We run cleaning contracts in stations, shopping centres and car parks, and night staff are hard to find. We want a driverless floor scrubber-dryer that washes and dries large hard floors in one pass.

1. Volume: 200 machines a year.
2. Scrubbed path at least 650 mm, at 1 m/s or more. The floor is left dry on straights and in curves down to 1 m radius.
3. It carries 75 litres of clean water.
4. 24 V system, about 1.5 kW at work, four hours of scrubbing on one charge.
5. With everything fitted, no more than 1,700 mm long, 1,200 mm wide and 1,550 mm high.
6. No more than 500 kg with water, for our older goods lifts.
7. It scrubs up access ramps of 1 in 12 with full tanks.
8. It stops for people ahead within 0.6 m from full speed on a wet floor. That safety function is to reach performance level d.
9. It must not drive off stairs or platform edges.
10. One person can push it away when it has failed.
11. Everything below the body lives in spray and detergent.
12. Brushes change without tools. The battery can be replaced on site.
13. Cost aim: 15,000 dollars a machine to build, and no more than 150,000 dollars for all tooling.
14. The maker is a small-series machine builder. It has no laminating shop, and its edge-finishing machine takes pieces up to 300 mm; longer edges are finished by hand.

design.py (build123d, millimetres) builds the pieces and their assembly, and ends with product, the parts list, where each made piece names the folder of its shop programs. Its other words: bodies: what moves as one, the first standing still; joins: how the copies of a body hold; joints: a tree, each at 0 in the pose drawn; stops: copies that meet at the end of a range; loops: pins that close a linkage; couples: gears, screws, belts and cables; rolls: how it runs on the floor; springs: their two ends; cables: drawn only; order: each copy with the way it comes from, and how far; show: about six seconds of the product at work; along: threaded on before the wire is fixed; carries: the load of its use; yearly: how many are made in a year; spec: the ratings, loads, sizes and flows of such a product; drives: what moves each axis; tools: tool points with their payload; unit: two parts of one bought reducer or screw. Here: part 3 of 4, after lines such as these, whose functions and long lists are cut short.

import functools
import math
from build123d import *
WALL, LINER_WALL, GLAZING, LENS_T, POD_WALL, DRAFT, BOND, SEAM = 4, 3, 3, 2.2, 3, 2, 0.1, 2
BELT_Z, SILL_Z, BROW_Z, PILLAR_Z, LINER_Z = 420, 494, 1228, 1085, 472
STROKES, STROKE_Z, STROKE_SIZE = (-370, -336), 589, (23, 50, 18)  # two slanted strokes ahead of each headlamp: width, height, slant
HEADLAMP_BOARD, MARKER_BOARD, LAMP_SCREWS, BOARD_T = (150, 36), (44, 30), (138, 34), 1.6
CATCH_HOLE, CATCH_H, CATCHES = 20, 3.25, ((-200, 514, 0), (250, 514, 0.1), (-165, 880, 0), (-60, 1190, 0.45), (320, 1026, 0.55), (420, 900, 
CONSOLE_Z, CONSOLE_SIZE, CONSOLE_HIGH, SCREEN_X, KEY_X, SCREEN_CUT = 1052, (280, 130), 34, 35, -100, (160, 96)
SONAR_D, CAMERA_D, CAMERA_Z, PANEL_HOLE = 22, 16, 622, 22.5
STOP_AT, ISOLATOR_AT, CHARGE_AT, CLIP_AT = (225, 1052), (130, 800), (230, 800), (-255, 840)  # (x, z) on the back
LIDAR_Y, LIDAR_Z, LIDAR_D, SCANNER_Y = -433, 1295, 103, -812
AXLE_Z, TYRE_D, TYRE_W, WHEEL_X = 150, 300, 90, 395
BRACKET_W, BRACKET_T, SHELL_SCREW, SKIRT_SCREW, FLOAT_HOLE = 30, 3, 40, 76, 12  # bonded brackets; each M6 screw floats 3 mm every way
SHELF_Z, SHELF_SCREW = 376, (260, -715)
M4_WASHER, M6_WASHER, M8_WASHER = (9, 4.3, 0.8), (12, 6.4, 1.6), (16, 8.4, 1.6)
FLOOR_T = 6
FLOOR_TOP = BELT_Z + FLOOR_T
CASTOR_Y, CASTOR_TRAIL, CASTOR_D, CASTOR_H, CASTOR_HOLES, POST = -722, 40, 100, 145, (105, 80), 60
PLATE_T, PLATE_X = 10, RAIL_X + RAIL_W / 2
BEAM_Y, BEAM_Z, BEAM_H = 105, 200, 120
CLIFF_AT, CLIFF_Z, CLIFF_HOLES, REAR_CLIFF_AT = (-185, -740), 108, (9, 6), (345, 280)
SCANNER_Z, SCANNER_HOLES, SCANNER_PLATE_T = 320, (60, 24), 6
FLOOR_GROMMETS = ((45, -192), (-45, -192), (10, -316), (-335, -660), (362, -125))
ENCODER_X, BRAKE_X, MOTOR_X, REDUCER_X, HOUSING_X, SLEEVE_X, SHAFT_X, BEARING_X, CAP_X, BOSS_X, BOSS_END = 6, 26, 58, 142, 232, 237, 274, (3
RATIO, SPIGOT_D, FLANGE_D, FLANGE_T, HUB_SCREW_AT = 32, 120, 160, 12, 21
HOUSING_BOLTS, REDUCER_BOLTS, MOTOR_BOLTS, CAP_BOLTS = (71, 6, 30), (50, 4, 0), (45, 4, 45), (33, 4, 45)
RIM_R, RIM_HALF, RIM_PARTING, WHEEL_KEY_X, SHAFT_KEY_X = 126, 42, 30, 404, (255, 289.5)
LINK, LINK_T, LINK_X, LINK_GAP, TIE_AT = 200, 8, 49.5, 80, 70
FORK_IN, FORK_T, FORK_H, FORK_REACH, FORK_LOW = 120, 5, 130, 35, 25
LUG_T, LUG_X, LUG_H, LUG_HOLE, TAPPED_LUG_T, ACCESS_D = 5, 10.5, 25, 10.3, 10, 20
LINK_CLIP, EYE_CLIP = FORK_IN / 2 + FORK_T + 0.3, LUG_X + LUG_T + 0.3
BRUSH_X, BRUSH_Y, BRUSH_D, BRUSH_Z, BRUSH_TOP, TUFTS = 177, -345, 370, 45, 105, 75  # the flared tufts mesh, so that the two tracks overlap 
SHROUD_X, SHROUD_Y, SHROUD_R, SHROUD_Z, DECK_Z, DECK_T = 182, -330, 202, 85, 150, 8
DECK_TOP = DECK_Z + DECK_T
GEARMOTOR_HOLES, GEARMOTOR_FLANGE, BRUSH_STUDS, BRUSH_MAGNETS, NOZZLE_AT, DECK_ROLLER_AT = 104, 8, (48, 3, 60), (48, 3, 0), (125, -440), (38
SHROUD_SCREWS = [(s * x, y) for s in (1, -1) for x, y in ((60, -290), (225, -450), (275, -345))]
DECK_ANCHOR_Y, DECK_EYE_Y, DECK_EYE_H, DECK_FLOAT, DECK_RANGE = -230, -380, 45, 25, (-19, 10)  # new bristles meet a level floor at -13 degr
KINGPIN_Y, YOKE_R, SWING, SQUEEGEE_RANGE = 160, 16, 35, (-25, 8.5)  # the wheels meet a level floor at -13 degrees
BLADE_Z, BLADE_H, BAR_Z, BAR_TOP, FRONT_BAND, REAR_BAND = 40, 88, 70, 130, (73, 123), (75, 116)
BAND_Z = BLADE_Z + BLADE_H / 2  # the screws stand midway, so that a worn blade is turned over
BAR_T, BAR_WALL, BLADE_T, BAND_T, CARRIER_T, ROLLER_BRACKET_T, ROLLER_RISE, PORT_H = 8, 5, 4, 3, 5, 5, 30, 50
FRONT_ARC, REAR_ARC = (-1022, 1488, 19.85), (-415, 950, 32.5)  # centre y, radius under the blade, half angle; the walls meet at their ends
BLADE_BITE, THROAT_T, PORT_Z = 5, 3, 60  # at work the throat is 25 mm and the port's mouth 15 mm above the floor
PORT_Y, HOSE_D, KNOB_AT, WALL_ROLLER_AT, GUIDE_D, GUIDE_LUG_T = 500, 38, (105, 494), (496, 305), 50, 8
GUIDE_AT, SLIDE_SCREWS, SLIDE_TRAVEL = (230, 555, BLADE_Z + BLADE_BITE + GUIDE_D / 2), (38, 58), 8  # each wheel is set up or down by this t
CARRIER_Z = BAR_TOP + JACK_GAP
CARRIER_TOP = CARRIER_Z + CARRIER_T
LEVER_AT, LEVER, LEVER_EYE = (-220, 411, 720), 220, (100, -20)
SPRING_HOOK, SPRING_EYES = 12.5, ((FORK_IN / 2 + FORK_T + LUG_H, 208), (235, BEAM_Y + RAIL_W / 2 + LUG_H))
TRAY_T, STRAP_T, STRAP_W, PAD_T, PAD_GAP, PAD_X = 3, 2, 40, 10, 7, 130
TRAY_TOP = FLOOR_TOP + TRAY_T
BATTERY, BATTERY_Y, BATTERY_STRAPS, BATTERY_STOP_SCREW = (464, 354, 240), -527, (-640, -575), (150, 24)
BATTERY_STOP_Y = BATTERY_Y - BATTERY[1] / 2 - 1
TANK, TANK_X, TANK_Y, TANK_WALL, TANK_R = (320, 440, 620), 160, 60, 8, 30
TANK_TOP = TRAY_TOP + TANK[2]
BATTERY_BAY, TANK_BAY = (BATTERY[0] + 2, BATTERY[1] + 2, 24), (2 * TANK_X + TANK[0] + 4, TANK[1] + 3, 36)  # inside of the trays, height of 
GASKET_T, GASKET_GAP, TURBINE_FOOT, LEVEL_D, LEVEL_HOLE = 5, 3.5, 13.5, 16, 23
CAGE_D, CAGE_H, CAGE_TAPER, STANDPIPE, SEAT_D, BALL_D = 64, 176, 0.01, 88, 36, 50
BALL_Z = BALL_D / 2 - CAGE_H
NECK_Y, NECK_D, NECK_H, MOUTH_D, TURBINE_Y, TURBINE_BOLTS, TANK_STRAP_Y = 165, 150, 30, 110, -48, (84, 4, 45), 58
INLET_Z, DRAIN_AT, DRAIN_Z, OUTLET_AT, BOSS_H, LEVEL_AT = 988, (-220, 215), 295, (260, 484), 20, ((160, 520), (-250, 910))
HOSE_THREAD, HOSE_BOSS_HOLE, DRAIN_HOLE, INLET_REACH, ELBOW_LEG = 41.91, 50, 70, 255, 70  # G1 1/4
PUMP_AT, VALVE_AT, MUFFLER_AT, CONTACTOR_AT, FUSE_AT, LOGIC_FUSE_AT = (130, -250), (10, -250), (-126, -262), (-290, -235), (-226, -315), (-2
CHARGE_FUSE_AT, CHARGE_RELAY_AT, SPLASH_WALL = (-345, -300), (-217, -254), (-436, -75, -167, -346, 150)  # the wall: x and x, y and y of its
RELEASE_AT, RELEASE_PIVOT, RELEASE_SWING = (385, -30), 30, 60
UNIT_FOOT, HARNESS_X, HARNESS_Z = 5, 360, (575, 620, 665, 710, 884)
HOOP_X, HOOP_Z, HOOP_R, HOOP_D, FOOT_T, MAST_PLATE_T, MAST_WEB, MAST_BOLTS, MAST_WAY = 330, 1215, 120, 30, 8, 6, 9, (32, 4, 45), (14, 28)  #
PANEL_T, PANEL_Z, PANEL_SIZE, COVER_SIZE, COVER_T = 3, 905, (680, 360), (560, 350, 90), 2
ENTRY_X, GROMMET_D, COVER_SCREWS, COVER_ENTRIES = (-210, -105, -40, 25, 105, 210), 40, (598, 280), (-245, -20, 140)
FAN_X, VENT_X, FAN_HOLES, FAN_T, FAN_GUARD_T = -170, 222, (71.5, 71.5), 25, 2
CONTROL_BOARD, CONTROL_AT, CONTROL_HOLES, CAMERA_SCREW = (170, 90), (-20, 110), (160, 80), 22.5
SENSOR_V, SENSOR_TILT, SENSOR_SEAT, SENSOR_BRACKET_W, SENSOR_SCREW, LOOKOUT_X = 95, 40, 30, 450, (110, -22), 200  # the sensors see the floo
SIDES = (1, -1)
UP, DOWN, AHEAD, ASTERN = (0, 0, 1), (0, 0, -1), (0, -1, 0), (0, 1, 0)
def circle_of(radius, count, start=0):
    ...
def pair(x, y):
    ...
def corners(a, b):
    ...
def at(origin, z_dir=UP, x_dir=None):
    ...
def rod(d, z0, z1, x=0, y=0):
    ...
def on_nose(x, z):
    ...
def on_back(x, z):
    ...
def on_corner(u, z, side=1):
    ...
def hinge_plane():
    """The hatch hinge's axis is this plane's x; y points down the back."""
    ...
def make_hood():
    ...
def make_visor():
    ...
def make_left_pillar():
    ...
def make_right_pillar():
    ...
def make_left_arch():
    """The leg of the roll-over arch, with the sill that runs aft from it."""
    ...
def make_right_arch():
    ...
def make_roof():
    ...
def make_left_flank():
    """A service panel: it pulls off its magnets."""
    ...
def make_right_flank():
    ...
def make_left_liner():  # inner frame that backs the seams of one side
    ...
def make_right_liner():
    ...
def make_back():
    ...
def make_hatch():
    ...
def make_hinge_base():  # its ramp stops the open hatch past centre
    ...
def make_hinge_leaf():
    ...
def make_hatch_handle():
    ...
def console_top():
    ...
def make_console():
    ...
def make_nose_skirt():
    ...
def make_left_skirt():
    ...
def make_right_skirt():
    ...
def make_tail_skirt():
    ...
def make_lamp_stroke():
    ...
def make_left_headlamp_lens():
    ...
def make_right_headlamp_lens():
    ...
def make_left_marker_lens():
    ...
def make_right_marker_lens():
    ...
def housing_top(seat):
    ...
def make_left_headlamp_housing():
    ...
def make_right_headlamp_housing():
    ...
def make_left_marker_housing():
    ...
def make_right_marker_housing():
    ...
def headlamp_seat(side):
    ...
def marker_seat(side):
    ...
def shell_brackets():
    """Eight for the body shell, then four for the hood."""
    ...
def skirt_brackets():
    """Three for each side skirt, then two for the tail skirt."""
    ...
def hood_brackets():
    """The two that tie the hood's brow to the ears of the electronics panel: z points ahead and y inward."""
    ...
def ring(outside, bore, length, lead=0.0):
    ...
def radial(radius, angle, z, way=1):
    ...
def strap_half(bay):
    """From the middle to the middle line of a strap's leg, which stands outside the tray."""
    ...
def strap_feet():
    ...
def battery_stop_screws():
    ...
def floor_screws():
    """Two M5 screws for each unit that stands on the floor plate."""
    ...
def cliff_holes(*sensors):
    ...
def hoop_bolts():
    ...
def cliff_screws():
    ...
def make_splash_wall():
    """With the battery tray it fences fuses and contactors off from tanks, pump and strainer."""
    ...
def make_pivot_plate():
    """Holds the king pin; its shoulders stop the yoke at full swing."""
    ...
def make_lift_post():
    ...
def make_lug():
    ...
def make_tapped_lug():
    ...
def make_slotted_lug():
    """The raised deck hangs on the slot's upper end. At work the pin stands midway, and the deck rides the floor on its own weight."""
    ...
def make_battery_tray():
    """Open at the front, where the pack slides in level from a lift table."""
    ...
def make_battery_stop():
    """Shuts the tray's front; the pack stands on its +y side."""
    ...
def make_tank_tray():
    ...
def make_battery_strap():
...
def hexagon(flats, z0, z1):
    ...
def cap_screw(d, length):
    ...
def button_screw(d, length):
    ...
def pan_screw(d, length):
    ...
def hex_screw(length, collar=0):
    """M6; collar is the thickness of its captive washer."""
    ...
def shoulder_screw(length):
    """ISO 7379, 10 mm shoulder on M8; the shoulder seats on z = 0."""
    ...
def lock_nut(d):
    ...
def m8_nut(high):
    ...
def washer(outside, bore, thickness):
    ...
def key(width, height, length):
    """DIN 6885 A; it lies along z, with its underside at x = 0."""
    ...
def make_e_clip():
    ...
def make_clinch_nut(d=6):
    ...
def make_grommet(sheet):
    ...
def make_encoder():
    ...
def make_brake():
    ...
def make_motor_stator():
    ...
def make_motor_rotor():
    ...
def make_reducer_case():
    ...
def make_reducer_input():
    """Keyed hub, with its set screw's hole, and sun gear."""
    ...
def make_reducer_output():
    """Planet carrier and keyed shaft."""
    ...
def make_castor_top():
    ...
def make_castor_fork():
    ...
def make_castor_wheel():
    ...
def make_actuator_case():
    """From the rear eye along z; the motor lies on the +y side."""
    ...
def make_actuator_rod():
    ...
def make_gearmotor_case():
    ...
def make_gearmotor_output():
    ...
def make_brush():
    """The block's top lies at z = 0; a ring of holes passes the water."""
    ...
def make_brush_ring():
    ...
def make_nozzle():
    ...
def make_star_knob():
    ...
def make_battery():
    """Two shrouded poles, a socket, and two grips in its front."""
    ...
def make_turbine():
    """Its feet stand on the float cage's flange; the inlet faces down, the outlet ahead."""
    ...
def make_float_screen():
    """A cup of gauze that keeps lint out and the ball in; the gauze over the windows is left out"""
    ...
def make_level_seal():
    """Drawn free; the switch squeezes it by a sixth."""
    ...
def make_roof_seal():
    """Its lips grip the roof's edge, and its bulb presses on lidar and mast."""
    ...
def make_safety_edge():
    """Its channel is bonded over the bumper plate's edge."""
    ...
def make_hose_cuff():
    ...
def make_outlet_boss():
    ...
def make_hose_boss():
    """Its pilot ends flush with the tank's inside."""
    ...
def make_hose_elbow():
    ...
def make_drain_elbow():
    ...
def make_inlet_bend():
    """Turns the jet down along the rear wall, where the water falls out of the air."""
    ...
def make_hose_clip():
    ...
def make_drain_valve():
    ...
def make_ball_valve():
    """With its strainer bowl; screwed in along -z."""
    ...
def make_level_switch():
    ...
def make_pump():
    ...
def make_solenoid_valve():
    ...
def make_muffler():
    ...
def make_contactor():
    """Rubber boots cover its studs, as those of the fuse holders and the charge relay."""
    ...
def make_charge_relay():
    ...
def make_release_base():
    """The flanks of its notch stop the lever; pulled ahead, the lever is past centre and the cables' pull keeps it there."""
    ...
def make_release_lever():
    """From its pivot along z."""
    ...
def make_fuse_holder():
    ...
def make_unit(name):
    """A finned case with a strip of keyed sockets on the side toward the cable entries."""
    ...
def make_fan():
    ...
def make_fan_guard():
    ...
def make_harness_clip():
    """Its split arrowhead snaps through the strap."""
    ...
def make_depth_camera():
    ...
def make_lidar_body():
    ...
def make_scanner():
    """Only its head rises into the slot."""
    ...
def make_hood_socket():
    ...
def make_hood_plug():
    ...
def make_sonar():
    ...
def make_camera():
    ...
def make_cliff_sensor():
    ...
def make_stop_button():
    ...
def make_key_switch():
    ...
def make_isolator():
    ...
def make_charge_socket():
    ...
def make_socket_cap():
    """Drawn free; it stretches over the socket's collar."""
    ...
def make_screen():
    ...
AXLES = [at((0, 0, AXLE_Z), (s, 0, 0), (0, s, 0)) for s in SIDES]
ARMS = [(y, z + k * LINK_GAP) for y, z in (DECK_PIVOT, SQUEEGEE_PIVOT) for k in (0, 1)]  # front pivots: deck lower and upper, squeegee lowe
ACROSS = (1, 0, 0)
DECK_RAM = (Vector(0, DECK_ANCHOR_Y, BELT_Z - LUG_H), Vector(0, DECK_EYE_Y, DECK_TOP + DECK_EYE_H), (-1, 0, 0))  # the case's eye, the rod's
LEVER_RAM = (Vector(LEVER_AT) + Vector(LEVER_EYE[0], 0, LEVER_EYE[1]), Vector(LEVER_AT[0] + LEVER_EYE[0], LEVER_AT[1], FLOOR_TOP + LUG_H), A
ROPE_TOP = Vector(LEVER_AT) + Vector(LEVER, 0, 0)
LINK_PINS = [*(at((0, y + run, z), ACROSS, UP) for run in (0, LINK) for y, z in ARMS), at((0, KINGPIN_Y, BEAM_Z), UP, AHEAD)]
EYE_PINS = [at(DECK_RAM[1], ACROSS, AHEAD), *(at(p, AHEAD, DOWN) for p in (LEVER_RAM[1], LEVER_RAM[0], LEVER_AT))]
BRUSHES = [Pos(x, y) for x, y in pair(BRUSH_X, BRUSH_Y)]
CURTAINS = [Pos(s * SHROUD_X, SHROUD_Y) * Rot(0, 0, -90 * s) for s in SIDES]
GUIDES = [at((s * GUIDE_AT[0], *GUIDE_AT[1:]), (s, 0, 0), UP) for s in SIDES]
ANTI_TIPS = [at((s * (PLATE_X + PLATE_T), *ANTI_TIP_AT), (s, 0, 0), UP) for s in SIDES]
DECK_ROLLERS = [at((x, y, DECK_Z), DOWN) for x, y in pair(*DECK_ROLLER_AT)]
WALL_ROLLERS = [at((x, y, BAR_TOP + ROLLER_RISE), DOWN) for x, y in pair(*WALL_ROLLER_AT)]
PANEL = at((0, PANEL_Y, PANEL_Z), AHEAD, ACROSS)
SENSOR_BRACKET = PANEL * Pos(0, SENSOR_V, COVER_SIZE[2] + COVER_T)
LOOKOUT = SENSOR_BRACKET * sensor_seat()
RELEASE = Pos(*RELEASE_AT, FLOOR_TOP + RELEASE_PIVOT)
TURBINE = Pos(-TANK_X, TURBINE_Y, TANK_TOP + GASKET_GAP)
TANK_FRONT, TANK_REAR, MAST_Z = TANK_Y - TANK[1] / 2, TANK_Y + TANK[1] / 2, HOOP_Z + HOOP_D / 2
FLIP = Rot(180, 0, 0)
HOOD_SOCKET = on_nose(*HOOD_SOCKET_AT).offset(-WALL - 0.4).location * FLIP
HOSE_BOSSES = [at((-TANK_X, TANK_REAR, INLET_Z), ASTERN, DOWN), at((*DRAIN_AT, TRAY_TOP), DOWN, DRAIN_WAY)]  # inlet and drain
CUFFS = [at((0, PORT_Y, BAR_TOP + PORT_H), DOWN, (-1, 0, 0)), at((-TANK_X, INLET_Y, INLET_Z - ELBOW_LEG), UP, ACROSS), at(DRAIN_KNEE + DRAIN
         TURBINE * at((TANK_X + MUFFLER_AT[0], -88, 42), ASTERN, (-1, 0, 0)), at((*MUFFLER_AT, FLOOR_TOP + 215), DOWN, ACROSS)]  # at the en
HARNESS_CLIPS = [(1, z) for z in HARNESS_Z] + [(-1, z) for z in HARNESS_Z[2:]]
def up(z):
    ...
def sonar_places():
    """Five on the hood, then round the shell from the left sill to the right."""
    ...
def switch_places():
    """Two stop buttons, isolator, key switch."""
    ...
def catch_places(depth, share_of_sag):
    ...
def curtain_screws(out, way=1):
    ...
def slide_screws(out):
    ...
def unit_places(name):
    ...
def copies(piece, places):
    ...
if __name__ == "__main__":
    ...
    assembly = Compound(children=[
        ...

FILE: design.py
        *copies(make_pivot_plate(), [Pos(0, KINGPIN_Y, BEAM_Z + z) for z in (-BEAM_H / 2 - FORK_T, BEAM_H / 2)]),  # Pivot plate
        Pos(*LEVER_AT[:2], FLOOR_TOP) * make_lift_post(),  # Lift post-1
        *copies(make_lug(), [at((LUG_X, DECK_ANCHOR_Y, BELT_Z), ACROSS, AHEAD),
                             *(at((LEVER_RAM[0].X, LEVER_AT[1] + y, FLOOR_TOP), AHEAD, ACROSS) for y in (-LUG_X, LUG_X + LUG_T)),
                             *(at((s * (SPRING_EYES[0][0] - LUG_H), SPRING_EYES[0][1], BEAM_Z - LUG_T / 2), UP, (0, -s, 0)) for s in SIDES),
                             *(Pos(s * SPRING_EYES[1][0], SPRING_EYES[1][1] - LUG_H, BEAM_Z - LUG_T / 2) for s in SIDES)]),  # Lug
        at((-LUG_X - TAPPED_LUG_T, DECK_ANCHOR_Y, BELT_Z), ACROSS, AHEAD) * make_tapped_lug(),  # Tapped lug-1
        Pos(0, BATTERY_Y, FLOOR_TOP) * make_battery_tray(),  # Battery tray-1
        Pos(0, TANK_Y, FLOOR_TOP) * make_tank_tray(),  # Tank tray-1
        up(FLOOR_TOP) * make_splash_wall(),  # Splash wall-1

        Pos(0, CASTOR_Y, CASTOR_H) * make_castor_top(),  # Castor top-1
        Pos(0, CASTOR_Y, CASTOR_H) * make_castor_fork(),  # Castor fork-1
        at((0, CASTOR_Y + CASTOR_TRAIL, CASTOR_D / 2), ACROSS) * make_castor_wheel(),  # Castor wheel-1
        *copies(cap_screw(10, 16), [Pos(x, CASTOR_Y + y, CASTOR_H - 5) * FLIP for x, y in corners(*CASTOR_HOLES)]),  # Castor screw
        *copies(make_cliff_sensor(), [Pos(*CLIFF_AT, CASTOR_H), *(Pos(*xy, BELT_Z) for xy in pair(*REAR_CLIFF_AT)), *(LOOKOUT * Pos(xy) * FLIP for xy in pair(LOOKOUT_X, 0))]),  # Cliff sensor
        *copies(cap_screw(4, 16), [Pos(x, CASTOR_Y + y, CASTOR_H + PLATE_T) for x, y in cliff_screws()]),  # Cliff sensor screw
        *copies(cap_screw(4, 12), [Pos(*xy, FLOOR_TOP) for xy in cliff_holes(*pair(*REAR_CLIFF_AT))]),  # Rear sensor screw
        Pos(0, SCANNER_Y, SCANNER_Z) * make_scanner(),  # Planar lidar-1
        *copies(cap_screw(5, 12), [Pos(x, SCANNER_Y + y, SCANNER_Z - SCANNER_PLATE_T) * FLIP for x, y in corners(*SCANNER_HOLES)]),  # Scanner screw
        Pos() * make_safety_edge(),  # Safety edge-1

        *copies(make_encoder(), [a * up(ENCODER_X) for a in AXLES]),  # Wheel encoder
        *copies(make_brake(), [a * up(BRAKE_X) for a in AXLES]),  # Wheel brake
        *copies(make_motor_stator(), [a * up(MOTOR_X) for a in AXLES]),  # Wheel motor stator
        *copies(make_motor_rotor(), [a * up(MOTOR_X) for a in AXLES]),  # Wheel motor rotor
        *copies(cap_screw(5, 20), [a * Pos(*xy, REDUCER_X - 8) * FLIP for a in AXLES for xy in circle_of(*MOTOR_BOLTS)]),  # Motor screw
        *copies(make_reducer_case(), [a * up(REDUCER_X) for a in AXLES]),  # Reducer case
        *copies(make_reducer_input(), [a * up(REDUCER_X) for a in AXLES]),  # Reducer input
        *copies(solid(rod(5, -8, 0), less=[hexagon(2.5, -3, 0)]), [Pos(s * (REDUCER_X + HUB_SCREW_AT), 0, AXLE_Z - 15) * FLIP for s in SIDES]),  # Hub set screw
        *copies(solid(rod(8, 0, 6), rod(10, -1.5, 0)), [Pos(s * (REDUCER_X + HUB_SCREW_AT), 0, AXLE_Z - 39) for s in SIDES]),  # Reducer plug
        *copies(make_reducer_output(), [a * up(REDUCER_X) for a in AXLES]),  # Reducer output
        *copies(cap_screw(6, 20), [a * Pos(*xy, HOUSING_X - 8) * FLIP for a in AXLES for xy in circle_of(*REDUCER_BOLTS)]),  # Reducer screw
        *copies(key(6, 6, 28), [*(a * Pos(6.5, 0, x) for a in AXLES for x in SHAFT_KEY_X), *(b * Pos(6.5, 0, BRUSH_TOP + 19) for b in BRUSHES)]),  # Shaft key
        *copies(make_coupling_sleeve(), [a * up(SLEEVE_X) for a in AXLES]),  # Coupling sleeve
        *copies(make_half_shaft(), [a * up(SHAFT_X) for a in AXLES]),  # Half shaft
        *copies(make_bearing_housing(), [a * up(HOUSING_X) for a in AXLES]),  # Bearing housing
        *copies(cap_screw(8, 20), [a * Pos(*xy, PLATE_X + PLATE_T + FLANGE_T) for a in AXLES for xy in circle_of(*HOUSING_BOLTS)]),  # Housing screw
        *copies(ring(33.6, 25, 15), [a * up(x) for a in AXLES for x in BEARING_X]),  # Bearing inner ring
        *copies(ring(52, 34.2, 15), [a * up(x) for a in AXLES for x in BEARING_X]),  # Bearing outer ring
        *copies(make_inner_spacer(), [a * up(BEARING_X[0] + 15) for a in AXLES]),  # Inner spacer
        *copies(make_outer_spacer(), [a * up(BEARING_X[0] + 15) for a in AXLES]),  # Outer spacer
        *copies(make_seal_cap(), [a * up(CAP_X) for a in AXLES]),  # Seal cap
        *copies(cap_screw(5, 20), [a * Pos(*xy, CAP_X + 10) for a in AXLES for xy in circle_of(*CAP_BOLTS)]),  # Seal cap screw
        *copies(ring(47, 31.6, 7), [a * up(CAP_X + 3) for a in AXLES]),  # Shaft seal
        *copies(make_seal_sleeve(), [a * up(BEARING_X[1] + 15) for a in AXLES]),  # Seal sleeve
        *copies(key(8, 7, 50), [a * Pos(8.5, 0, WHEEL_KEY_X) for a in AXLES]),  # Wheel key
        *copies(make_wheel(), [a * up(WHEEL_X) for a in AXLES]),  # Wheel
        *copies(make_tyre(), [a * up(WHEEL_X) for a in AXLES]),  # Tyre
        *copies(make_wheel_washer(), [a * up(BOSS_END) for a in AXLES]),  # Wheel washer
        *copies(button_screw(10, 25), [a * up(BOSS_END + 5) for a in AXLES]),  # Wheel screw

        *copies(make_link_bracket(), [Pos(0, y + LINK / 2, z - FORK_LOW) * Rot(0, 0, turn) * Pos(0, -LINK / 2 - FORK_REACH) for y, z in ARMS[::2] for turn in (0, 180)]),  # Link bracket
        *copies(make_link(), [at((x, y, z), ACROSS, ASTERN) for y, z in ARMS for x in (LINK_X, -LINK_X - LINK_T)]),  # Link
        *copies(make_link_tie(), [at((-LINK_X, y + TIE_AT, z), ACROSS) for y, z in ARMS]),  # Link tie
        *copies(make_bush(), [place * turn * up(LINK_X + LINK_T) for place in LINK_PINS for turn in (Rot(), FLIP)]),  # Bush
        *copies(make_link_pin(), LINK_PINS),  # Link pin
        *copies(make_eye_pin(), EYE_PINS),  # Eye pin
        at(DECK_RAM[0], ACROSS) * up(-LUG_X) * shoulder_screw(30),  # Anchor screw-1
        *copies(make_e_clip(), [place * turn * up(LINK_CLIP + 0.15) for place in LINK_PINS for turn in (Rot(), FLIP)]),  # Link pin clip
        *copies(make_e_clip(), [place * turn * up(EYE_CLIP + 0.15) for place in EYE_PINS for turn in (Rot(), FLIP)]),  # Eye pin clip
        *copies(make_actuator_case(), [at(anchor, eye - anchor, way) for anchor, eye, way in (DECK_RAM, LEVER_RAM)]),  # Actuator case
        *copies(make_actuator_rod(), [at(eye, eye - anchor, way) for anchor, eye, way in (DECK_RAM, LEVER_RAM)]),  # Actuator rod

        up(DECK_Z) * make_deck_plate(),  # Deck plate-1
        *copies(make_slotted_lug(), [at((x, DECK_EYE_Y, DECK_TOP), ACROSS, ASTERN) for x in (LUG_X, -LUG_X - LUG_T)]),  # Slotted lug
        Pos(0, SHROUD_Y) * make_brush_shroud(),  # Brush shroud-1
        *copies(washer(*M6_WASHER), [Pos(*xy, DECK_Z - WALL) * FLIP for xy in SHROUD_SCREWS]),  # Shroud washer
        *copies(button_screw(6, 12), [Pos(*xy, DECK_Z - WALL - M6_WASHER[2]) * FLIP for xy in SHROUD_SCREWS]),  # Shroud screw
        *copies(make_curtain(), CURTAINS),  # Splash curtain
        *copies(make_curtain_band(), CURTAINS),  # Curtain band
        *copies(button_screw(4, 16), curtain_screws(4.5)),  # Curtain screw
        *copies(washer(*M4_WASHER), curtain_screws(-WALL - 0.25, -1)),  # Curtain washer
        *copies(lock_nut(4), curtain_screws(-WALL - 0.25 - M4_WASHER[2], -1)),  # Curtain nut
        *copies(make_gearmotor_case(), [b * up(DECK_TOP) for b in BRUSHES]),  # Brush gearmotor
        *copies(make_gearmotor_output(), [b * up(DECK_TOP) for b in BRUSHES]),  # Brush gearmotor output
        *copies(cap_screw(8, 16), [Pos(*xy, DECK_TOP + GEARMOTOR_FLANGE) for xy in gearmotor_bolts()]),  # Gearmotor screw
        *copies(make_brush_driver(), [b * up(BRUSH_TOP) for b in BRUSHES]),  # Brush driver
        *copies(make_wheel_washer(), [b * up(BRUSH_TOP - 9) for b in BRUSHES]),  # Wheel washer
        *copies(washer(*M8_WASHER), [b * up(BRUSH_TOP - 9) * FLIP for b in BRUSHES]),  # Driver washer
        *copies(cap_screw(8, 20), [b * up(BRUSH_TOP - 9 - M8_WASHER[2]) * FLIP for b in BRUSHES]),  # Driver screw
        *copies(make_brush(), [b * up(BRUSH_TOP) for b in BRUSHES]),  # Disc brush
        *copies(make_brush_ring(), [b * up(BRUSH_TOP) for b in BRUSHES]),  # Brush ring
        *copies(cap_screw(6, 10), [b * Pos(*xy, BRUSH_TOP) * FLIP for b in BRUSHES for xy in circle_of(*BRUSH_STUDS)]),  # Brush stud
        *copies(solid(rod(10, 0, 10), less=[hexagon(5, 7, 10)]), [b * Pos(*xy, BRUSH_TOP) for b in BRUSHES for xy in circle_of(*BRUSH_MAGNETS)]),  # Brush magnet
        *copies(make_nozzle(), [Pos(*xy, DECK_TOP) for xy in pair(*NOZZLE_AT)]),  # Water nozzle
        *copies(make_guide_wheel(), [place * up(0.2) for place in DECK_ROLLERS + GUIDES + ANTI_TIPS]),  # Guide wheel
        *copies(shoulder_screw(20), DECK_ROLLERS + GUIDES + ANTI_TIPS),  # Guide wheel screw
        *copies(m8_nut(4), [place * up(-t) * FLIP for places, t in ((DECK_ROLLERS, DECK_T), (GUIDES, GUIDE_LUG_T)) for place in places]),  # Guide wheel nut

        Pos(0, KINGPIN_Y, BEAM_Z - LINK_X - LINK_T) * make_yoke_tube(),  # Yoke tube-1
        *copies(make_centring_spring(), [at(a, b - a) * up(SPRING_HOOK) for a, b in map(spring_ends, SIDES)]),  # Centring spring
        *copies(make_lever(), [at(Vector(LEVER_AT) + Vector(0, y), AHEAD, ACROSS) for y in (-LUG_X, LUG_X + LUG_T)]),  # Lever
        at(ROPE_TOP, AHEAD) * make_rope_anchor(),  # Rope anchor-1
        LINK_PINS[7] * make_rope_spool(),  # Rope spool-1
        up(CARRIER_Z) * make_carrier(),  # Squeegee carrier-1
        *copies(hex_screw(16), [Pos(*xy, BAR_TOP + 16) for xy in jack_screws()]),  # Jack screw
        *copies(solid(hexagon(10, 0, 3), less=[rod(6, 0, 3)]), [Pos(*xy, CARRIER_TOP) for xy in jack_screws()]),  # Jack nut
        up(BAR_TOP - BAR_T) * make_bar_top(),  # Bar top-1
        Pos(0, FRONT_ARC[0]) * make_front_wall(),  # Bar front wall-1
        Pos(0, REAR_ARC[0]) * make_rear_wall(),  # Bar rear wall-1
        up(BAR_Z) * make_bar_throat(),  # Bar throat-1
        Pos(0, FRONT_ARC[0]) * make_front_blade(),  # Front blade-1
        Pos(0, REAR_ARC[0]) * make_rear_blade(),  # Rear blade-1

        Pos(0, FRONT_ARC[0]) * make_front_band(),  # Front band-1
        Pos(0, REAR_ARC[0]) * make_rear_band(),  # Rear band-1
        *copies(button_screw(5, 12), [Pos(0, arc[0]) * radial(arc[1] + way * (BLADE_T + BAND_T), a, BAND_Z, way) for arc, way in ((FRONT_ARC, -1), (REAR_ARC, 1)) for a in band_angles(arc)]),  # Band screw
        Pos(0, PORT_Y, PORT_Z) * make_suction_port(),  # Suction port-1
        *copies(washer(*M8_WASHER), [Pos(*xy, CARRIER_TOP) for xy in pair(*KNOB_AT)]),  # Knob washer
        *copies(make_star_knob(), [Pos(*xy, CARRIER_TOP + M8_WASHER[2]) for xy in pair(*KNOB_AT)]),  # Star knob
        *copies(make_roller_bracket(), [Pos(*xy, BAR_TOP) for xy in pair(*WALL_ROLLER_AT)]),  # Roller bracket
        *copies(make_wall_roller(), [place * up(49.8) * FLIP for place in WALL_ROLLERS]),  # Wall roller
        *copies(shoulder_screw(50), WALL_ROLLERS),  # Wall roller screw
        *copies(make_wheel_lug(), [at((x, *GUIDE_AT[1:]), ACROSS, ASTERN) for x in (GUIDE_AT[0] - 2 * GUIDE_LUG_T, GUIDE_LUG_T - GUIDE_AT[0])]),  # Wheel lug
        *copies(make_wheel_slide(), [at((x, *GUIDE_AT[1:]), ACROSS, ASTERN) for x in (GUIDE_AT[0] - GUIDE_LUG_T, -GUIDE_AT[0])]),  # Wheel slide
        *copies(washer(*M6_WASHER), slide_screws(0)),  # Slide washer
        *copies(hex_screw(16), slide_screws(M6_WASHER[2])),  # Slide screw
        *copies(m8_nut(6.8), [place * up(-ROLLER_BRACKET_T) * FLIP for place in WALL_ROLLERS]),  # Roller nut

        Pos(0, BATTERY_Y, TRAY_TOP) * make_battery(),  # Battery-1
        *copies(make_battery_strap(), [Pos(0, y, FLOOR_TOP) for y in BATTERY_STRAPS]),  # Battery strap
        Pos(0, BATTERY_STOP_Y, FLOOR_TOP) * make_battery_stop(),  # Battery stop-1
        Pos(TANK_X, TANK_Y, TRAY_TOP) * make_clean_tank(),  # Clean tank-1
        Pos(-TANK_X, TANK_Y, TRAY_TOP) * make_recovery_tank(),  # Recovery tank-1
        Pos(0, TANK_STRAP_Y, FLOOR_TOP) * make_tank_strap(),  # Tank strap-1
        *copies(make_strap_pad(), [Pos(s * PAD_X, y, TRAY_TOP + z + PAD_GAP - PAD_T) for y, z in (*((y, BATTERY[2]) for y in BATTERY_STRAPS), (TANK_STRAP_Y, TANK[2])) for s in SIDES]),  # Strap pad
        *copies(make_harness_clip(), [at((s * (strap_half(TANK_BAY) + STRAP_T / 2), TANK_STRAP_Y, z), (s, 0, 0), UP) for s, z in HARNESS_CLIPS]),  # Harness clip
        *copies(button_screw(6, 8), [*(Pos(*xy, FLOOR_TOP + STRAP_T) for xy in strap_feet()), *(Pos(*xy, TRAY_TOP) for xy in battery_stop_screws())]),  # Strap screw
        Pos(TANK_X, NECK_Y, TANK_TOP + NECK_H) * make_filler_lid(),  # Filler lid-1
        Pos(-TANK_X, NECK_Y, TANK_TOP + NECK_H + GASKET_GAP - GASKET_T) * make_lid_gasket(),  # Lid gasket-1
        Pos(-TANK_X, NECK_Y, TANK_TOP + NECK_H + GASKET_GAP) * make_tank_lid(),  # Tank lid-1
        TURBINE * make_float_cage(),  # Float cage-1
        TURBINE * up(BALL_Z) * solid(Solid.make_sphere(BALL_D / 2)),  # Float ball-1
        TURBINE * make_float_screen(),  # Float screen-1
        TURBINE * up(3) * make_turbine_gasket(),  # Turbine gasket-1
        TURBINE * up(-GASKET_T) * make_cage_gasket(),  # Cage gasket-1
        TURBINE * make_turbine(),  # Suction turbine-1
        *copies(solid(rod(6, -8, 0), less=[rod(5, -8, 0)]), [TURBINE * Pos(*xy, -GASKET_GAP) for xy in circle_of(*TURBINE_BOLTS)]),  # Tank insert
        *copies(cap_screw(5, 25), [TURBINE * Pos(*xy, TURBINE_FOOT) for xy in circle_of(*TURBINE_BOLTS)]),  # Turbine screw
        *copies(make_hose_boss(), HOSE_BOSSES),  # Hose boss
        HOSE_BOSSES[0] * up(BOSS_H) * make_hose_elbow(),  # Hose elbow-1
        HOSE_BOSSES[0] * up(-TANK_WALL) * FLIP * make_inlet_bend(),  # Inlet bend-1
        HOSE_BOSSES[1] * up(BOSS_H) * make_drain_elbow(),  # Drain elbow-1
        *copies(make_hose_cuff(), CUFFS),  # Hose cuff
        at((OUTLET_AT[0], TANK_FRONT, OUTLET_AT[1]), AHEAD, ACROSS) * make_outlet_boss(),  # Outlet boss-1
        at((OUTLET_AT[0], TANK_FRONT - BOSS_H, OUTLET_AT[1]), AHEAD, ACROSS) * make_ball_valve(),  # Ball valve-1
        *copies(make_level_seal(), [at((x, TANK_FRONT, z), AHEAD) for x, z in LEVEL_AT]),  # Level seal
        *copies(make_level_switch(), [at((x, TANK_FRONT, z), AHEAD) for x, z in LEVEL_AT]),  # Level switch
        Pos(*PUMP_AT, FLOOR_TOP) * make_pump(),  # Water pump-1
        Pos(*VALVE_AT, FLOOR_TOP) * make_solenoid_valve(),  # Solenoid valve-1
        Pos(*MUFFLER_AT, FLOOR_TOP) * make_muffler(),  # Muffler-1
        Pos(*CONTACTOR_AT, FLOOR_TOP) * make_contactor(),  # Main contactor-1
        Pos(*FUSE_AT, FLOOR_TOP) * make_fuse_holder(),  # Main fuse-1
        Pos(*LOGIC_FUSE_AT, FLOOR_TOP) * make_fuse_holder(),  # Logic fuse-1
        Pos(*CHARGE_FUSE_AT, FLOOR_TOP) * Rot(0, 0, 90) * make_fuse_holder(),  # Charge fuse-1
        Pos(*CHARGE_RELAY_AT, FLOOR_TOP) * make_charge_relay(),  # Charge relay-1
        Pos(*RELEASE_AT, FLOOR_TOP) * make_release_base(),  # Brake release base-1
        RELEASE * Rot(-RELEASE_SWING / 2, 0, 0) * make_release_lever(),  # Brake release lever-1
        *copies(cap_screw(5, 10), [Pos(*xy, FLOOR_TOP + UNIT_FOOT) for xy in floor_screws()]),  # Floor screw
        *copies(make_grommet(FLOOR_T), [Pos(*xy, BELT_Z) for xy in FLOOR_GROMMETS]),  # Floor grommet

        Pos(0, LIDAR_Y, FLOOR_TOP + FOOT_T) * make_hoop(),  # Hoop-1
        *copies(make_hoop_foot(), [Pos(*xy, FLOOR_TOP) for xy in pair(HOOP_X, LIDAR_Y)]),  # Hoop foot
        *copies(cap_screw(8, 25), [Pos(*xy, FLOOR_TOP + FOOT_T) for xy in hoop_bolts()]),  # Hoop screw
        *copies(lock_nut(8), [Pos(*xy, BELT_Z) * FLIP for xy in hoop_bolts()]),  # Hoop nut
        Pos(0, LIDAR_Y, MAST_Z) * make_mast_plate(),  # Mast plate-1
        Pos(0, LIDAR_Y + MAST_WAY[1], MAST_Z) * make_mast_bush(),  # Mast bush-1
        Pos(0, LIDAR_Y, MAST_Z + MAST_PLATE_T) * make_mast(),  # Mast-1
        *copies(cap_screw(5, 16), [Pos(x, LIDAR_Y + y, MAST_Z) * FLIP for x, y in circle_of(*MAST_BOLTS)]),  # Mast screw
        Pos(0, LIDAR_Y, LIDAR_Z) * make_lidar_body(),  # Roof lidar-1
        Pos(0, LIDAR_Y, LIDAR_Z + 20) * ring(LIDAR_D - 2, 80, 38),  # Roof lidar window-1
        Pos(0, LIDAR_Y, LIDAR_Z - MAST_WEB) * FLIP * cap_screw(6.35, 15.9),  # Lidar screw-1
        PANEL * up(-PANEL_T) * make_electronics_panel(),  # Electronics panel-1
        *copies(make_grommet(PANEL_T), [PANEL * Pos(x, 0, -PANEL_T) for x in ENTRY_X]),  # Panel grommet
        *copies(make_unit("Wheel servo drive"), unit_places("Wheel servo drive")),  # Wheel servo drive
        *copies(make_unit("Fuse block"), unit_places("Fuse block")),  # Fuse block
        *copies(make_unit("Tool controller"), unit_places("Tool controller")),  # Tool controller
        *copies(make_unit("Safety relay"), unit_places("Safety relay")),  # Safety relay
        *copies(make_unit("Converter"), unit_places("Converter")),  # Converter
        *copies(make_unit("Computer"), unit_places("Computer")),  # Computer
        *copies(cap_screw(4, 10), [PANEL * Pos(*xy, -PANEL_T) * FLIP for xy in unit_screws()]),  # Unit screw
        *copies(ring(4.2, 3, 12), [PANEL * Pos(*xy, -PANEL_T) for xy in board_posts()]),  # Board standoff
        PANEL * Pos(*CONTROL_AT, 12 - PANEL_T) * make_control_board(),  # Control board-1
        *copies(pan_screw(3, 8), [PANEL * Pos(*xy, 12 - PANEL_T + BOARD_T) for xy in board_posts()]),  # Board screw
        PANEL * make_electronics_cover(),  # Electronics cover-1
        *copies(cap_screw(5, 8), [*(PANEL * Pos(*xy, COVER_T) for xy in corners(*COVER_SCREWS)), *(SENSOR_BRACKET * Pos(*xy, BRACKET_T) for xy in pair(*SENSOR_SCREW))]),  # Cover screw
        *copies(make_clinch_nut(5), [PANEL * Pos(*xy, z) * FLIP for holes, z in ((corners(*COVER_SCREWS), -PANEL_T), (sensor_screws(), COVER_SIZE[2])) for xy in holes]),  # Cover nut
        PANEL * Pos(FAN_X, 0, COVER_SIZE[2]) * FLIP * make_fan(),  # Fan-1
        PANEL * Pos(FAN_X, 0, COVER_SIZE[2] - FAN_T) * FLIP * make_fan_guard(),  # Fan guard-1
        *copies(cap_screw(4, 10), [PANEL * Pos(*xy, COVER_SIZE[2]) * side for side in (up(COVER_T), FLIP * up(FAN_T + FAN_GUARD_T)) for xy in fan_screws()]),  # Fan screw
        *copies(make_grommet(COVER_T), [PANEL * Pos(x, 0, COVER_SIZE[2]) for x in COVER_ENTRIES]),  # Cover grommet
        SENSOR_BRACKET * make_sensor_bracket(),  # Sensor bracket-1
        LOOKOUT * make_depth_camera(),  # Depth camera-1
        *copies(cap_screw(4, 8), [LOOKOUT * Pos(*xy, -BRACKET_T) * FLIP for xy in pair(CAMERA_SCREW, 0) + lookout_holes()]),  # Camera screw

        Pos() * make_nose_skirt(),  # Nose skirt-1
        up(SHELF_Z) * make_slot_shelf(),  # Slot shelf-1
        *copies(make_shelf_spacer(), [Pos(*xy, SHELF_Z + WALL) for xy in pair(*SHELF_SCREW)]),  # Shelf spacer
        *copies(washer(*M6_WASHER), [Pos(*xy, SHELF_Z) * FLIP for xy in pair(*SHELF_SCREW)]),  # Shelf washer
        *copies(button_screw(6, 16), [Pos(*xy, z) * turn for z, turn in ((FLOOR_TOP, Rot()), (SHELF_Z - M6_WASHER[2], FLIP)) for xy in pair(*SHELF_SCREW)]),  # Shelf screw
        Pos() * make_left_skirt(),  # Left skirt-1
        Pos() * make_right_skirt(),  # Right skirt-1
        Pos() * make_tail_skirt(),  # Tail skirt-1
        *copies(make_skirt_bracket(), [p.location for p in skirt_brackets()]),  # Skirt bracket
        *copies(make_clinch_nut(), [p.location * Pos(0, SKIRT_SCREW, FLOOR_T) for p in skirt_brackets()]),  # Floor nut
        *copies(hex_screw(16, 2), [p.location * Pos(0, SKIRT_SCREW, -BRACKET_T) * FLIP for p in skirt_brackets()]),  # Skirt screw
        Pos() * make_left_liner(),  # Left liner-1
        Pos() * make_right_liner(),  # Right liner-1
        Pos() * make_left_arch(),  # Left arch-1
        Pos() * make_right_arch(),  # Right arch-1
        Pos() * make_left_pillar(),  # Left pillar-1
        Pos() * make_right_pillar(),  # Right pillar-1
        Pos() * make_left_flank(),  # Left flank-1
        Pos() * make_right_flank(),  # Right flank-1
        *copies(make_catch_stud(), catch_places(WALL, 0.6)),  # Catch stud
        *copies(solid(rod(25, 0, 5)), catch_places(WALL + CATCH_H, 0.75)),  # Catch magnet
        Pos() * make_roof(),  # Roof-1
        Pos() * make_roof_seal(),  # Roof seal-1
        Pos() * make_back(),  # Back panel-1
        Pos() * make_hood(),  # Hood-1
        Pos() * make_visor(),  # Visor-1
        *copies(make_shell_bracket(), [p.location for p in shell_brackets()]),  # Shell bracket
        *copies(make_hood_bracket(), [p.location for p in hood_brackets()]),  # Hood bracket
        *copies(make_clinch_nut(), [p.location * Pos(0, SHELL_SCREW, BRACKET_T) for p in shell_brackets() + hood_brackets()]),  # Bracket nut
        *copies(hex_screw(16, 2), [p.location * Pos(0, SHELL_SCREW, -t) * FLIP for places, t in ((shell_brackets(), FLOOR_T), (hood_brackets(), PANEL_T)) for p in places]),  # Shell screw
        Pos() * make_left_headlamp_lens(),  # Left headlamp lens-1
        Pos() * make_right_headlamp_lens(),  # Right headlamp lens-1
        *copies(make_lamp_stroke(), [on_corner(u, STROKE_Z, s).location * up((BOND + GLAZING) / 2) * Rot(0, 90 - 90 * s, 0) * up(-GLAZING / 2) for s in SIDES for u in STROKES]),  # Lamp stroke
        Pos() * make_left_marker_lens(),  # Left marker lens-1
        Pos() * make_right_marker_lens(),  # Right marker lens-1
        housing_top(headlamp_seat(1)) * make_left_headlamp_housing(),  # Left headlamp housing-1
        housing_top(headlamp_seat(-1)) * make_right_headlamp_housing(),  # Right headlamp housing-1
        housing_top(marker_seat(1)) * make_left_marker_housing(),  # Left marker housing-1
        housing_top(marker_seat(-1)) * make_right_marker_housing(),  # Right marker housing-1
        *copies(make_headlamp_board(), [headlamp_seat(s).location for s in SIDES]),  # Headlamp board
        *copies(make_marker_board(), [marker_seat(s).location for s in SIDES]),  # Marker board
        *copies(pan_screw(2.9, 9.5), [seat(s).location * Pos(k * span / 2, 0, BOARD_T) for seat, span in zip((headlamp_seat, marker_seat), LAMP_SCREWS) for s in SIDES for k in SIDES]),  # Lamp screw
        *copies(make_sonar(), [p.location for p in sonar_places()]),  # Ultrasonic sensor
        on_nose(0, CAMERA_Z).location * make_camera(),  # Nose camera-1
        HOOD_SOCKET * make_hood_socket(),  # Hood socket-1
        HOOD_SOCKET * up(24) * make_hood_plug(),  # Hood plug-1
        Pos() * make_hatch(),  # Hatch-1
        Pos() * make_hinge_base(),  # Hinge base-1
        Pos() * make_hinge_leaf(),  # Hinge leaf-1
        hinge_plane().location * at((-60, 0, 0), ACROSS) * solid(rod(5, 0, 120)),  # Hinge pin-1
        Pos() * make_hatch_handle(),  # Hatch handle-1
        console_top() * make_console(),  # Console-1
        console_top() * Pos(SCREEN_X, 0, BOND) * make_screen(),  # Touchscreen-1
        *copies(make_stop_button(), switch_places()[:2]),  # Stop button
        switch_places()[2] * make_isolator(),  # Isolator-1
        switch_places()[3] * make_key_switch(),  # Key switch-1
        *copies(ring(29, 22, 6), [place * up(z) * FLIP for place, z in zip(switch_places(), (-WALL - 0.25, -WALL - 0.25, -WALL - 0.1, 0.1 - POD_WALL))]),  # Switch nut
        on_back(*CHARGE_AT).location * up(0.3) * make_charge_socket(),  # Charge socket-1
        on_back(*CHARGE_AT).location * up(0.3) * make_socket_cap(),  # Socket cap-1
        on_back(*CHARGE_AT).location * up(-WALL - 0.4) * FLIP * ring(44, 36, 6),  # Socket nut-1
        on_back(*CLIP_AT).location * up(0.05) * make_hose_clip(),  # Hose clip-1
        on_back(*CLIP_AT).location * up(4.05) * button_screw(4, 16),  # Clip screw-1
        on_back(*CLIP_AT).location * up(-WALL - BOND / 2) * FLIP * washer(*M4_WASHER),  # Clip washer-1
        on_back(*CLIP_AT).location * up(-WALL - BOND / 2 - M4_WASHER[2]) * FLIP * lock_nut(4),  # Clip nut-1
        on_back(*CLIP_AT).location * at((0, 0, 34), ASTERN) * make_drain_valve(),  # Drain valve-1
    ])


# ======== Product

def n(name, first=1, last=None):
    return [f"{name}-{k}" for k in range(first, (last or first) + 1)]


def share(name, each, k):
    """The k-th set of that many copies."""
    return n(name, each * (k - 1) + 1, each * k)


def made(material, finish, *names, **more):
    return {name: {"folder": name.lower().replace(" ", "_"), "material": material, "finish": finish, **more} for name in names}


def bought(what, finish, grams, material=None, **more):
    return {"bought": what, "finish": finish, "grams": grams, **({"material": material} if material else {}), **more}


def standard(look, sizes):
    return {name: {"bought": size, **look} for size, names in sizes.items() for name in names}


def thread(d, start, end, places=((0, 0),), male=False, pitch=None):
    pitch = pitch or {4: 0.7, 5: 0.8, 6: 1, 6.35: 1.27, 8: 1.25, 10: 1.5, 20.955: 1.814, HOSE_THREAD: 2.309}[d]
    return [{"male": male, "d": d, "pitch": pitch, "from": [x, y, start], "to": [x, y, end]} for x, y in places]


BLACK, WHITE, SILVER, SLATE = "#1d1e21 paint", "#f6f6f2 paint", "#bfc0be paint", "#676773 paint"
SERVO = "brushless servo motor 24 V 400 W 2500 rpm, 80 frame, with 4 N m spring-applied brake, cable release and 1024-line encoder, IP65"
REDUCER = "planetary gearbox reducer 32:1, 80 frame, 120 N m, 20 mm keyed shaft, IP65"
GEARMOTOR = "brush gear motor 24 V 400 W, 15:1, 200 rpm, sealed bearings, lip seal and cable gland, 20 mm keyed shaft"
ACTUATOR = "self-locking linear actuator 24 V 65 W 1500 N 15 mm/s, stroke 100, IP65, with adjustable end switches and potentiometer"
CASTOR = "heavy swivel plate castor 100 x 42, polyurethane tread, 350 kg"
BRUSH = "disc scrubbing brush, 334 mm block, polypropylene bristle flared to 370 mm, with steel hub ring"
LIDAR = "16-line 3D lidar 12 V 8 W, 103 x 72"
RELEASER = "over-centre brake lever with two Bowden cables and a safety switch"

PIECES = {
    **made("mild steel S235", BLACK, "Floor plate", "Rail", "Cross member", "Axle beam", "Castor post", "Castor plate", "Drive plate", "Pivot plate", "Lift post", "Lug", "Slotted lug", "Battery tray", "Tank tray",
           "Link bracket", "Link", "Link tie", "Deck plate", "Yoke tube", "Lever", "Rope anchor", "Squeegee carrier", "Hoop", "Hoop foot", "Mast plate", "Electronics panel"),
    **made("stainless steel 304", BLACK, "Bar top", "Bar front wall", "Bar rear wall", "Suction port", "Roller bracket", "Wheel lug", "Front band"),
    **made("stainless steel 304", "stainless steel", "Rear band", "Battery strap", "Tank strap"),
    **made("stainless steel 304", "#6f6c6a paint", "Curtain band"),
    **made("stainless steel 303", "stainless steel", "Link pin", "Rope spool", "Seal sleeve", "Wheel washer"),
    **made("phosphor bronze", "bronze", "Eye pin"),
    **made("free-cutting steel 11SMnPb30", "zinc steel", "Catch stud"),
    **made("alloy steel 42CrMo4", "blackened steel", "Half shaft", "Coupling sleeve"),
    **made("steel C45", "blackened steel", "Inner spacer", "Outer spacer"),
    **made("aluminium 6061-T6", "aluminium", "Bearing housing", "Seal cap", "Brush driver", "Mast", "Shelf spacer"),
    **made("aluminium 5052-H32", "aluminium", "Electronics cover", "Shell bracket", "Skirt bracket"),
    **made("aluminium A356", "#e2e2e0 paint", "Wheel"),  # the foundry treats it to T6
    **made("rubber NR", "#9c9d94 rubber", "Tyre"),  # non-marking rubber
    **made("rubber NR", "#c0605c rubber", "Front blade", "Rear blade"),
    **made("rubber EPDM", "#5c5a58 rubber", "Splash curtain"),
    **made("foam", "black foam", "Lid gasket", "Turbine gasket", "Cage gasket", "Strap pad"),  # closed-cell EPDM
    **made("acetal (POM)", "#c9cfcd plastic", "Bush", "Guide wheel", "Wall roller"),
    **made("stainless steel 304", "stainless steel", "Centring spring"),
    **made("HDPE", "#dfe8ee plastic", "Clean tank"),
    **made("HDPE", "#7d8288 plastic", "Recovery tank"),
    **made("acrylic", "clear", "Tank lid", "Filler lid"),
    **made("ABS", "#5f5d5c plastic", "Brush shroud"),
    **made("ABS", WHITE, "Hood", "Left pillar", "Right pillar", "Left flank", "Right flank", "Back panel", "Hatch"),
    **made("ABS", SILVER, "Left arch", "Right arch", "Roof"),
    **made("ABS", SLATE, "Nose skirt", "Left skirt", "Right skirt", "Tail skirt"),
    **made("ABS", "#8d8e90 plastic", "Left liner", "Right liner"),
    **made("ABS", "black plastic", "Slot shelf"),
    **made("PC", "#262220 plastic", "Visor"),  # smoked; it passes the depth camera's infrared
    **made("resin", "#ffd21e plastic", "Left headlamp lens", "Right headlamp lens", "Left marker lens", "Right marker lens"),
    **made("ABS", "white plastic", "Left headlamp housing", "Right headlamp housing"),
    **made("PA12", "white plastic", "Left marker housing", "Right marker housing"),
    **made("ABS", "white plastic", "Float cage"),
    **made("ABS", "#55565e plastic", "Console"),
    **made("PA12", "#55565e plastic", "Hinge base", "Hinge leaf", "Hatch handle"),
    **made("FR4", "green", "Control board"),
    **made("FR4", "white", "Headlamp board", "Marker board"),
    **made("mild steel S235", BLACK, "Scanner plate", "Bumper plate", "Drive guard", "Splash wall", "Tapped lug", "Battery stop"),
    **made("stainless steel 304", BLACK, "Bar throat"),
    **made("stainless steel 304", "stainless steel", "Wheel slide"),
    **made("aluminium 5052-H32", "aluminium", "Sensor bracket", "Hood bracket"),
    **made("acrylic", "#ffd21e plastic", "Lamp stroke"),

    "Wheel motor stator": bought(SERVO, "black paint", 2100),
    "Wheel motor rotor": bought(SERVO, "steel", 700),
    "Wheel brake": bought(SERVO, "zinc steel", 800),
    "Wheel encoder": bought(SERVO, "black plastic", 120),
    "Reducer case": bought(REDUCER, "aluminium", 1900, threads=thread(5, 0, 15, circle_of(*MOTOR_BOLTS))),
    "Reducer input": bought(REDUCER, "steel", 150, threads=[{"male": False, "d": 5, "pitch": 0.8, "from": [0, -15, HUB_SCREW_AT], "to": [0, -7, HUB_SCREW_AT]}]),
    "Reducer output": bought(REDUCER, "steel", 900),
    "Reducer plug": bought("sealing plug 7 mm", "black rubber", 1, "rubber NBR"),
    "Brush gearmotor": bought(GEARMOTOR, "black paint", 7200),
    "Brush gearmotor output": bought(GEARMOTOR, "steel", 1200, threads=thread(8, BRUSH_TOP - 2 - DECK_TOP, BRUSH_TOP + 18 - DECK_TOP)),
    "Actuator case": bought(ACTUATOR, "aluminium", 900),
    "Actuator rod": bought(ACTUATOR, "stainless steel", 200),
    "Castor top": bought(CASTOR, "zinc steel", 800),
    "Castor fork": bought(CASTOR, "zinc steel", 700),
    "Castor wheel": bought(CASTOR, "#9a4650 plastic", 800),
    "Bearing inner ring": {"bought": "BEARING 6205"},
    "Bearing outer ring": {"bought": "BEARING 6205"},
    "Shaft seal": bought("radial shaft seal 32 x 47 x 7", "black rubber", 12, "rubber NBR"),
    "Shaft key": bought("parallel key DIN 6885 A 6 x 6 x 28", "steel", 8, "steel C45"),
    "Wheel key": bought("parallel key DIN 6885 A 8 x 7 x 50", "steel", 21, "steel C45"),
    "Disc brush": bought(BRUSH, "#e2dfcd plastic", 1970, "PP"),
    "Brush ring": bought(BRUSH, "zinc steel", 130, "galvanised steel DX51D"),
    "Brush magnet": bought("threaded pot magnet M10 x 10, sealed, 25 N", "stainless steel", 5, threads=thread(10, 0, 10, male=True)),
    "Water nozzle": bought("hose barb 6 mm, M10", "stainless steel", 18, "stainless steel 304", threads=thread(10, 0, -16, male=True)),
    "Star knob": bought("star knob DIN 6336, 50 mm, M8 x 20", "black plastic", 47, threads=thread(8, 0, -20, male=True)),
    "Guide wheel screw": bought("shoulder screw ISO 7379 10 x 20, M8, stainless", "stainless steel", 27, "stainless steel 304", threads=thread(8, 0, -13, male=True)),
    "Wall roller screw": bought("shoulder screw ISO 7379 10 x 50, M8, stainless", "stainless steel", 46, "stainless steel 304", threads=thread(8, 0, -13, male=True)),
    "Anchor screw": bought("shoulder screw ISO 7379 10 x 30, M8, stainless", "stainless steel", 33, "stainless steel 304", threads=thread(8, 0, -13, male=True)),
    **{name: bought("hexagon screw M6 x 16 with captive 22 mm washer", "zinc steel", 11, "mild steel S235", threads=thread(6, 0, -14, male=True)) for name in ("Skirt screw", "Shell screw")},
    "Battery": bought("LiFePO4 battery pack 25.6 V 280 Ah, IP65, with BMS protection, thermistor and touch-proof poles", "#2b3038 paint", 54000),
    "Suction turbine": bought("bypass suction turbine 24 V 500 W 15 kPa with thermal cut-out", "zinc steel", 2900),
    "Float ball": bought("thick-walled float ball 50 mm", "white plastic", 35, "PP"),
    "Float screen": bought("stainless gauze strainer cup 60 mm with spring clip", "stainless steel", 60, "stainless steel 304"),
    "Hose boss": bought("spin-weld tank boss G1 1/4", "#7d8288 plastic", 30, "HDPE", threads=thread(HOSE_THREAD, BOSS_H, -TANK_WALL)),
    "Hose elbow": bought("long hose elbow G1 1/4 x 38 mm", "black plastic", 90, "PP", threads=thread(HOSE_THREAD, 0, -16, male=True)),
    "Drain elbow": bought("hose elbow G1 1/4 x 38 mm", "black plastic", 50, "PP", threads=thread(HOSE_THREAD, 0, -16, male=True)),
    "Inlet bend": bought("short pipe bend G1 1/4", "black plastic", 15, "PP", threads=thread(HOSE_THREAD, 0, -11, male=True)),
    "Hose clip": bought("spring pipe clip 44 mm", "black plastic", 12, "PP"),
    "Drain valve": bought("twist valve of the 38 mm stretch drain hose", "black plastic", 60, "PP"),
    "Hose cuff": bought("hose cuff 38 mm with stainless worm-drive clip", "black plastic", 35),
    "Level seal": bought("tank wall pipe seal 16 mm", "black rubber", 5, "rubber EPDM"),
    "Outlet boss": bought("spin-weld tank boss G1/2", "#dfe8ee plastic", 20, "HDPE", threads=thread(20.955, BOSS_H, 3)),
    "Ball valve": bought("ball valve G1/2 with stainless strainer", "#8f949a plastic", 160, "PP", threads=thread(20.955, 0, -13, male=True)),
    "Level switch": bought("push-in float level switch 16 mm, 24 V", "white plastic", 25, "PP"),
    "Water pump": bought("diaphragm pump 24 V 25 W, 0.5 to 2 L/min", "black plastic", 900),
    "Solenoid valve": bought("solenoid water valve 24 V 6 W, normally shut, twin outlet", "#2f5fa8 plastic", 250),
    "Muffler": bought("foam-lined exhaust muffler 38 mm", "black plastic", 350),
    "Main contactor": bought("sealed DC contactor 200 A, coil 24 V 8 W, with mirror contact and precharge resistor", "black plastic", 600),
    "Main fuse": bought("ANL fuse 150 A in a splash-proof holder", "#b3261e plastic", 130),
    "Logic fuse": bought("bolt-down fuse 10 A in a splash-proof holder", "#b3261e plastic", 120),
    "Charge fuse": bought("bolt-down fuse 63 A in a splash-proof holder", "#b3261e plastic", 120),
    "Charge relay": bought("sealed DC relay 80 A, coil 24 V 3 W", "black plastic", 180),
    "Brake release base": bought(RELEASER, "zinc steel", 350),
    "Brake release lever": bought(RELEASER, "#c0281e plastic", 120),
    "Hood socket": bought("junction box with keyed 12-pole socket M23", "black plastic", 70, threads=thread(23, 24, 36, male=True, pitch=1)),
    "Hood plug": bought("keyed 12-pole plug M23 with coupling nut", "chrome", 80, threads=thread(23, 0, 12, pitch=1)),
    "Fan": bought("fan 80 x 25, 12 V 2 W, with M4 inserts", "black plastic", 80, threads=thread(4, 0, FAN_T, corners(*FAN_HOLES))),
    "Fan guard": bought("finger guard 80 mm", "zinc steel", 15, "mild steel S235"),
    "Harness clip": bought("push-mount stand-off cable clip", "black plastic", 4, "PA6"),
    "Fuse block": bought("fuse block 6-way 150 A with negative bus bar", "black plastic", 420, threads=thread(4, 0, 9, unit_holes("Fuse block"))),
    "Wheel servo drive": bought("CAN servo drive 24 V, 25 A, 60 A peak, with brake output and safe torque off", "#24384f paint", 450, threads=thread(4, 0, 9, unit_holes("Wheel servo drive"))),
    "Tool controller": bought("CAN brush and turbine controller 24 V, 3 x 40 A, current sensing", "aluminium", 1100, threads=thread(4, 0, 9, unit_holes("Tool controller"))),
    "Safety relay": bought("configurable safety relay 24 V 4 W, six two-channel inputs, instant and delayed outputs", "#e8c21a plastic", 360, threads=thread(4, 0, 9, unit_holes("Safety relay"))),
    "Converter": bought("DC converter 24 V to 12 V, 10 A", "aluminium", 380, threads=thread(4, 0, 9, unit_holes("Converter"))),
    "Computer": bought("fanless navigation computer 12 V 35 W with CAN, Ethernet and inertial unit", "#3a3c40 paint", 1400, threads=thread(4, 0, 9, unit_holes("Computer"))),
    "Roof lidar": bought(LIDAR, "aluminium", 760, threads=thread(6.35, 0, 9)),
    "Roof lidar window": bought(LIDAR, "#27476b plastic", 70),
    "Lidar screw": bought("socket cap screw 1/4-20 UNC x 5/8", "stainless steel", 6, "stainless steel 304", threads=thread(6.35, 0, -15.9, male=True)),
    "Planar lidar": bought("safety laser scanner, type 3, PL d, 270 degrees, two OSSD outputs and Ethernet, 24 V 6 W", "#2c3a78 plastic", 600, threads=thread(5, 0, 9, corners(*SCANNER_HOLES))),
    "Safety edge": bought("pressure-sensitive safety edge 16 mm, with 8.2 kOhm end resistor", "black rubber", 220, "rubber EPDM"),
    "Roof seal": bought("edge trim with sponge bulb seal, for 4 mm sheet", "#8d8e90 rubber", 25, "rubber EPDM"),
    "Depth camera": bought("infrared stereo depth camera, USB, 3 W", "aluminium", 110, threads=thread(4, 0, 9, pair(CAMERA_SCREW, 0))),
    "Nose camera": bought("flush camera 16 mm, USB, 1 W", "black plastic", 20),
    "Ultrasonic sensor": bought("flush ultrasonic sensor 22 mm, bus type, 12 V 0.2 W", "#d9d9d9 plastic", 18),
    "Cliff sensor": bought("multi-zone infrared time-of-flight cliff sensor, 45 degrees, 4 m, open-collector output and isolated contact that opens at a drop or without power, 24 V 0.3 W", "black plastic", 30, threads=thread(4, 0, -9, pair(*CLIFF_HOLES))),
    "Touchscreen": bought("7 inch touchscreen with speaker, 12 V 6 W", "#101418 plastic", 420),
    "Stop button": bought("emergency stop button 22 mm, two break contacts", "#c0281e plastic", 60, threads=thread(22, 0, -20, male=True, pitch=1.5)),
    "Key switch": bought("key switch 22 mm, off - on - reset", "chrome", 55, threads=thread(22, 0, -20, male=True, pitch=1.5)),
    "Isolator": bought("battery isolator switch 200 A, 22 mm", "#c0281e plastic", 140, threads=thread(22, 0, -20, male=True, pitch=1.5)),
    "Switch nut": bought("knurled panel ring M22 x 1.5", "black plastic", 3, "PA6", threads=thread(22, 0, 6, pitch=1.5)),
    "Charge socket": bought("keyed charging socket 29.2 V 50 A with pilot contact", "black plastic", 120, threads=thread(36, 0, -20, male=True, pitch=1.5)),
    "Socket cap": bought("sealing cap 50 mm", "black rubber", 15, "rubber EPDM"),
    "Socket nut": bought("knurled panel ring M36 x 1.5", "black plastic", 5, "PA6", threads=thread(36, 0, 6, pitch=1.5)),
    "Floor grommet": bought("cable grommet 40 mm for 6 mm plate", "black rubber", 5, "rubber EPDM"),
    "Panel grommet": bought("cable grommet 40 mm for 3 mm sheet", "black rubber", 4, "rubber EPDM"),
    "Cover grommet": bought("cable grommet 40 mm for 2 mm sheet", "black rubber", 4, "rubber EPDM"),
    "Mast bush": bought("push-in cable bush for a 14 mm hole", "black plastic", 0.4, "PA6"),
    **standard({"finish": "zinc steel"}, {
        "ISO4762 M10x16": ["Castor screw"], "ISO4762 M8x25": ["Hoop screw"], "ISO4762 M8x20": ["Housing screw"], "ISO4762 M8x16": ["Gearmotor screw"],
        "ISO4762 M6x20": ["Reducer screw"], "ISO4762 M5x12": ["Scanner screw"], "ISO4762 M4x12": ["Rear sensor screw"],
        "ISO4762 M5x20": ["Motor screw", "Seal cap screw"], "ISO4762 M5x16": ["Mast screw"], "ISO4762 M5x10": ["Floor screw"], "ISO4762 M5x8": ["Cover screw"],
        "ISO4762 M4x16": ["Cliff sensor screw"], "ISO4762 M4x10": ["Unit screw", "Fan screw"], "ISO4762 M4x8": ["Camera screw"],
        "ISO7380 M10x25": ["Wheel screw"], "ISO7380 M6x16": ["Shelf screw"], "ISO7380 M6x8": ["Strap screw"],
        "ISO7045 M3x8": ["Board screw"], "TAPPING 2.9x9.5": ["Lamp screw"], "ISO7040 M8": ["Hoop nut"], "MAGNET 25x5": ["Catch magnet"],
        "CLINCH M6": ["Floor nut", "Bracket nut"], "CLINCH M5": ["Cover nut"], "STANDOFF M3x12": ["Board standoff"], "ISO7089 M6": ["Shelf washer"], "ISO4026 M5x8": ["Hub set screw"]}),
    **standard({"finish": "stainless steel", "material": "stainless steel 304"}, {
        "ISO4762 M8x20": ["Driver screw"], "ISO4762 M6x10": ["Brush stud"], "ISO4762 M5x25": ["Turbine screw"], "ISO7380 M6x12": ["Shroud screw"], "ISO7380 M5x12": ["Band screw"],
        "ISO7380 M4x16": ["Curtain screw", "Clip screw"], "ISO10511 M4": ["Curtain nut", "Clip nut"], "ISO4032 M8": ["Roller nut"], "ISO4035 M8": ["Guide wheel nut"],
        "ISO7089 M4": ["Curtain washer", "Clip washer"], "ISO7089 M6": ["Shroud washer", "Slide washer"], "ISO7089 M8": ["Driver washer", "Knob washer"],
        "ISO4017 M6x16": ["Jack screw", "Slide screw"], "ISO4035 M6": ["Jack nut"], "DIN6799 8": ["Link pin clip", "Eye pin clip"], "ISO2338 5x120": ["Hinge pin"]}),
    **standard({"finish": "brass"}, {"INSERT M5x8": ["Tank insert"]}),
}

def link_pin(k):
    return [f"Link pin-{k}", *share("Link pin clip", 2, k)]


def eye_pin(k):
    return [f"Eye pin-{k}", *share("Eye pin clip", 2, k)]


HANDS = {1: "left", 2: "right"}
BAR = ["Bar front wall-1", "Bar rear wall-1", "Suction port-1", *n("Roller bracket", 1, 2), *n("Wheel lug", 1, 2)]
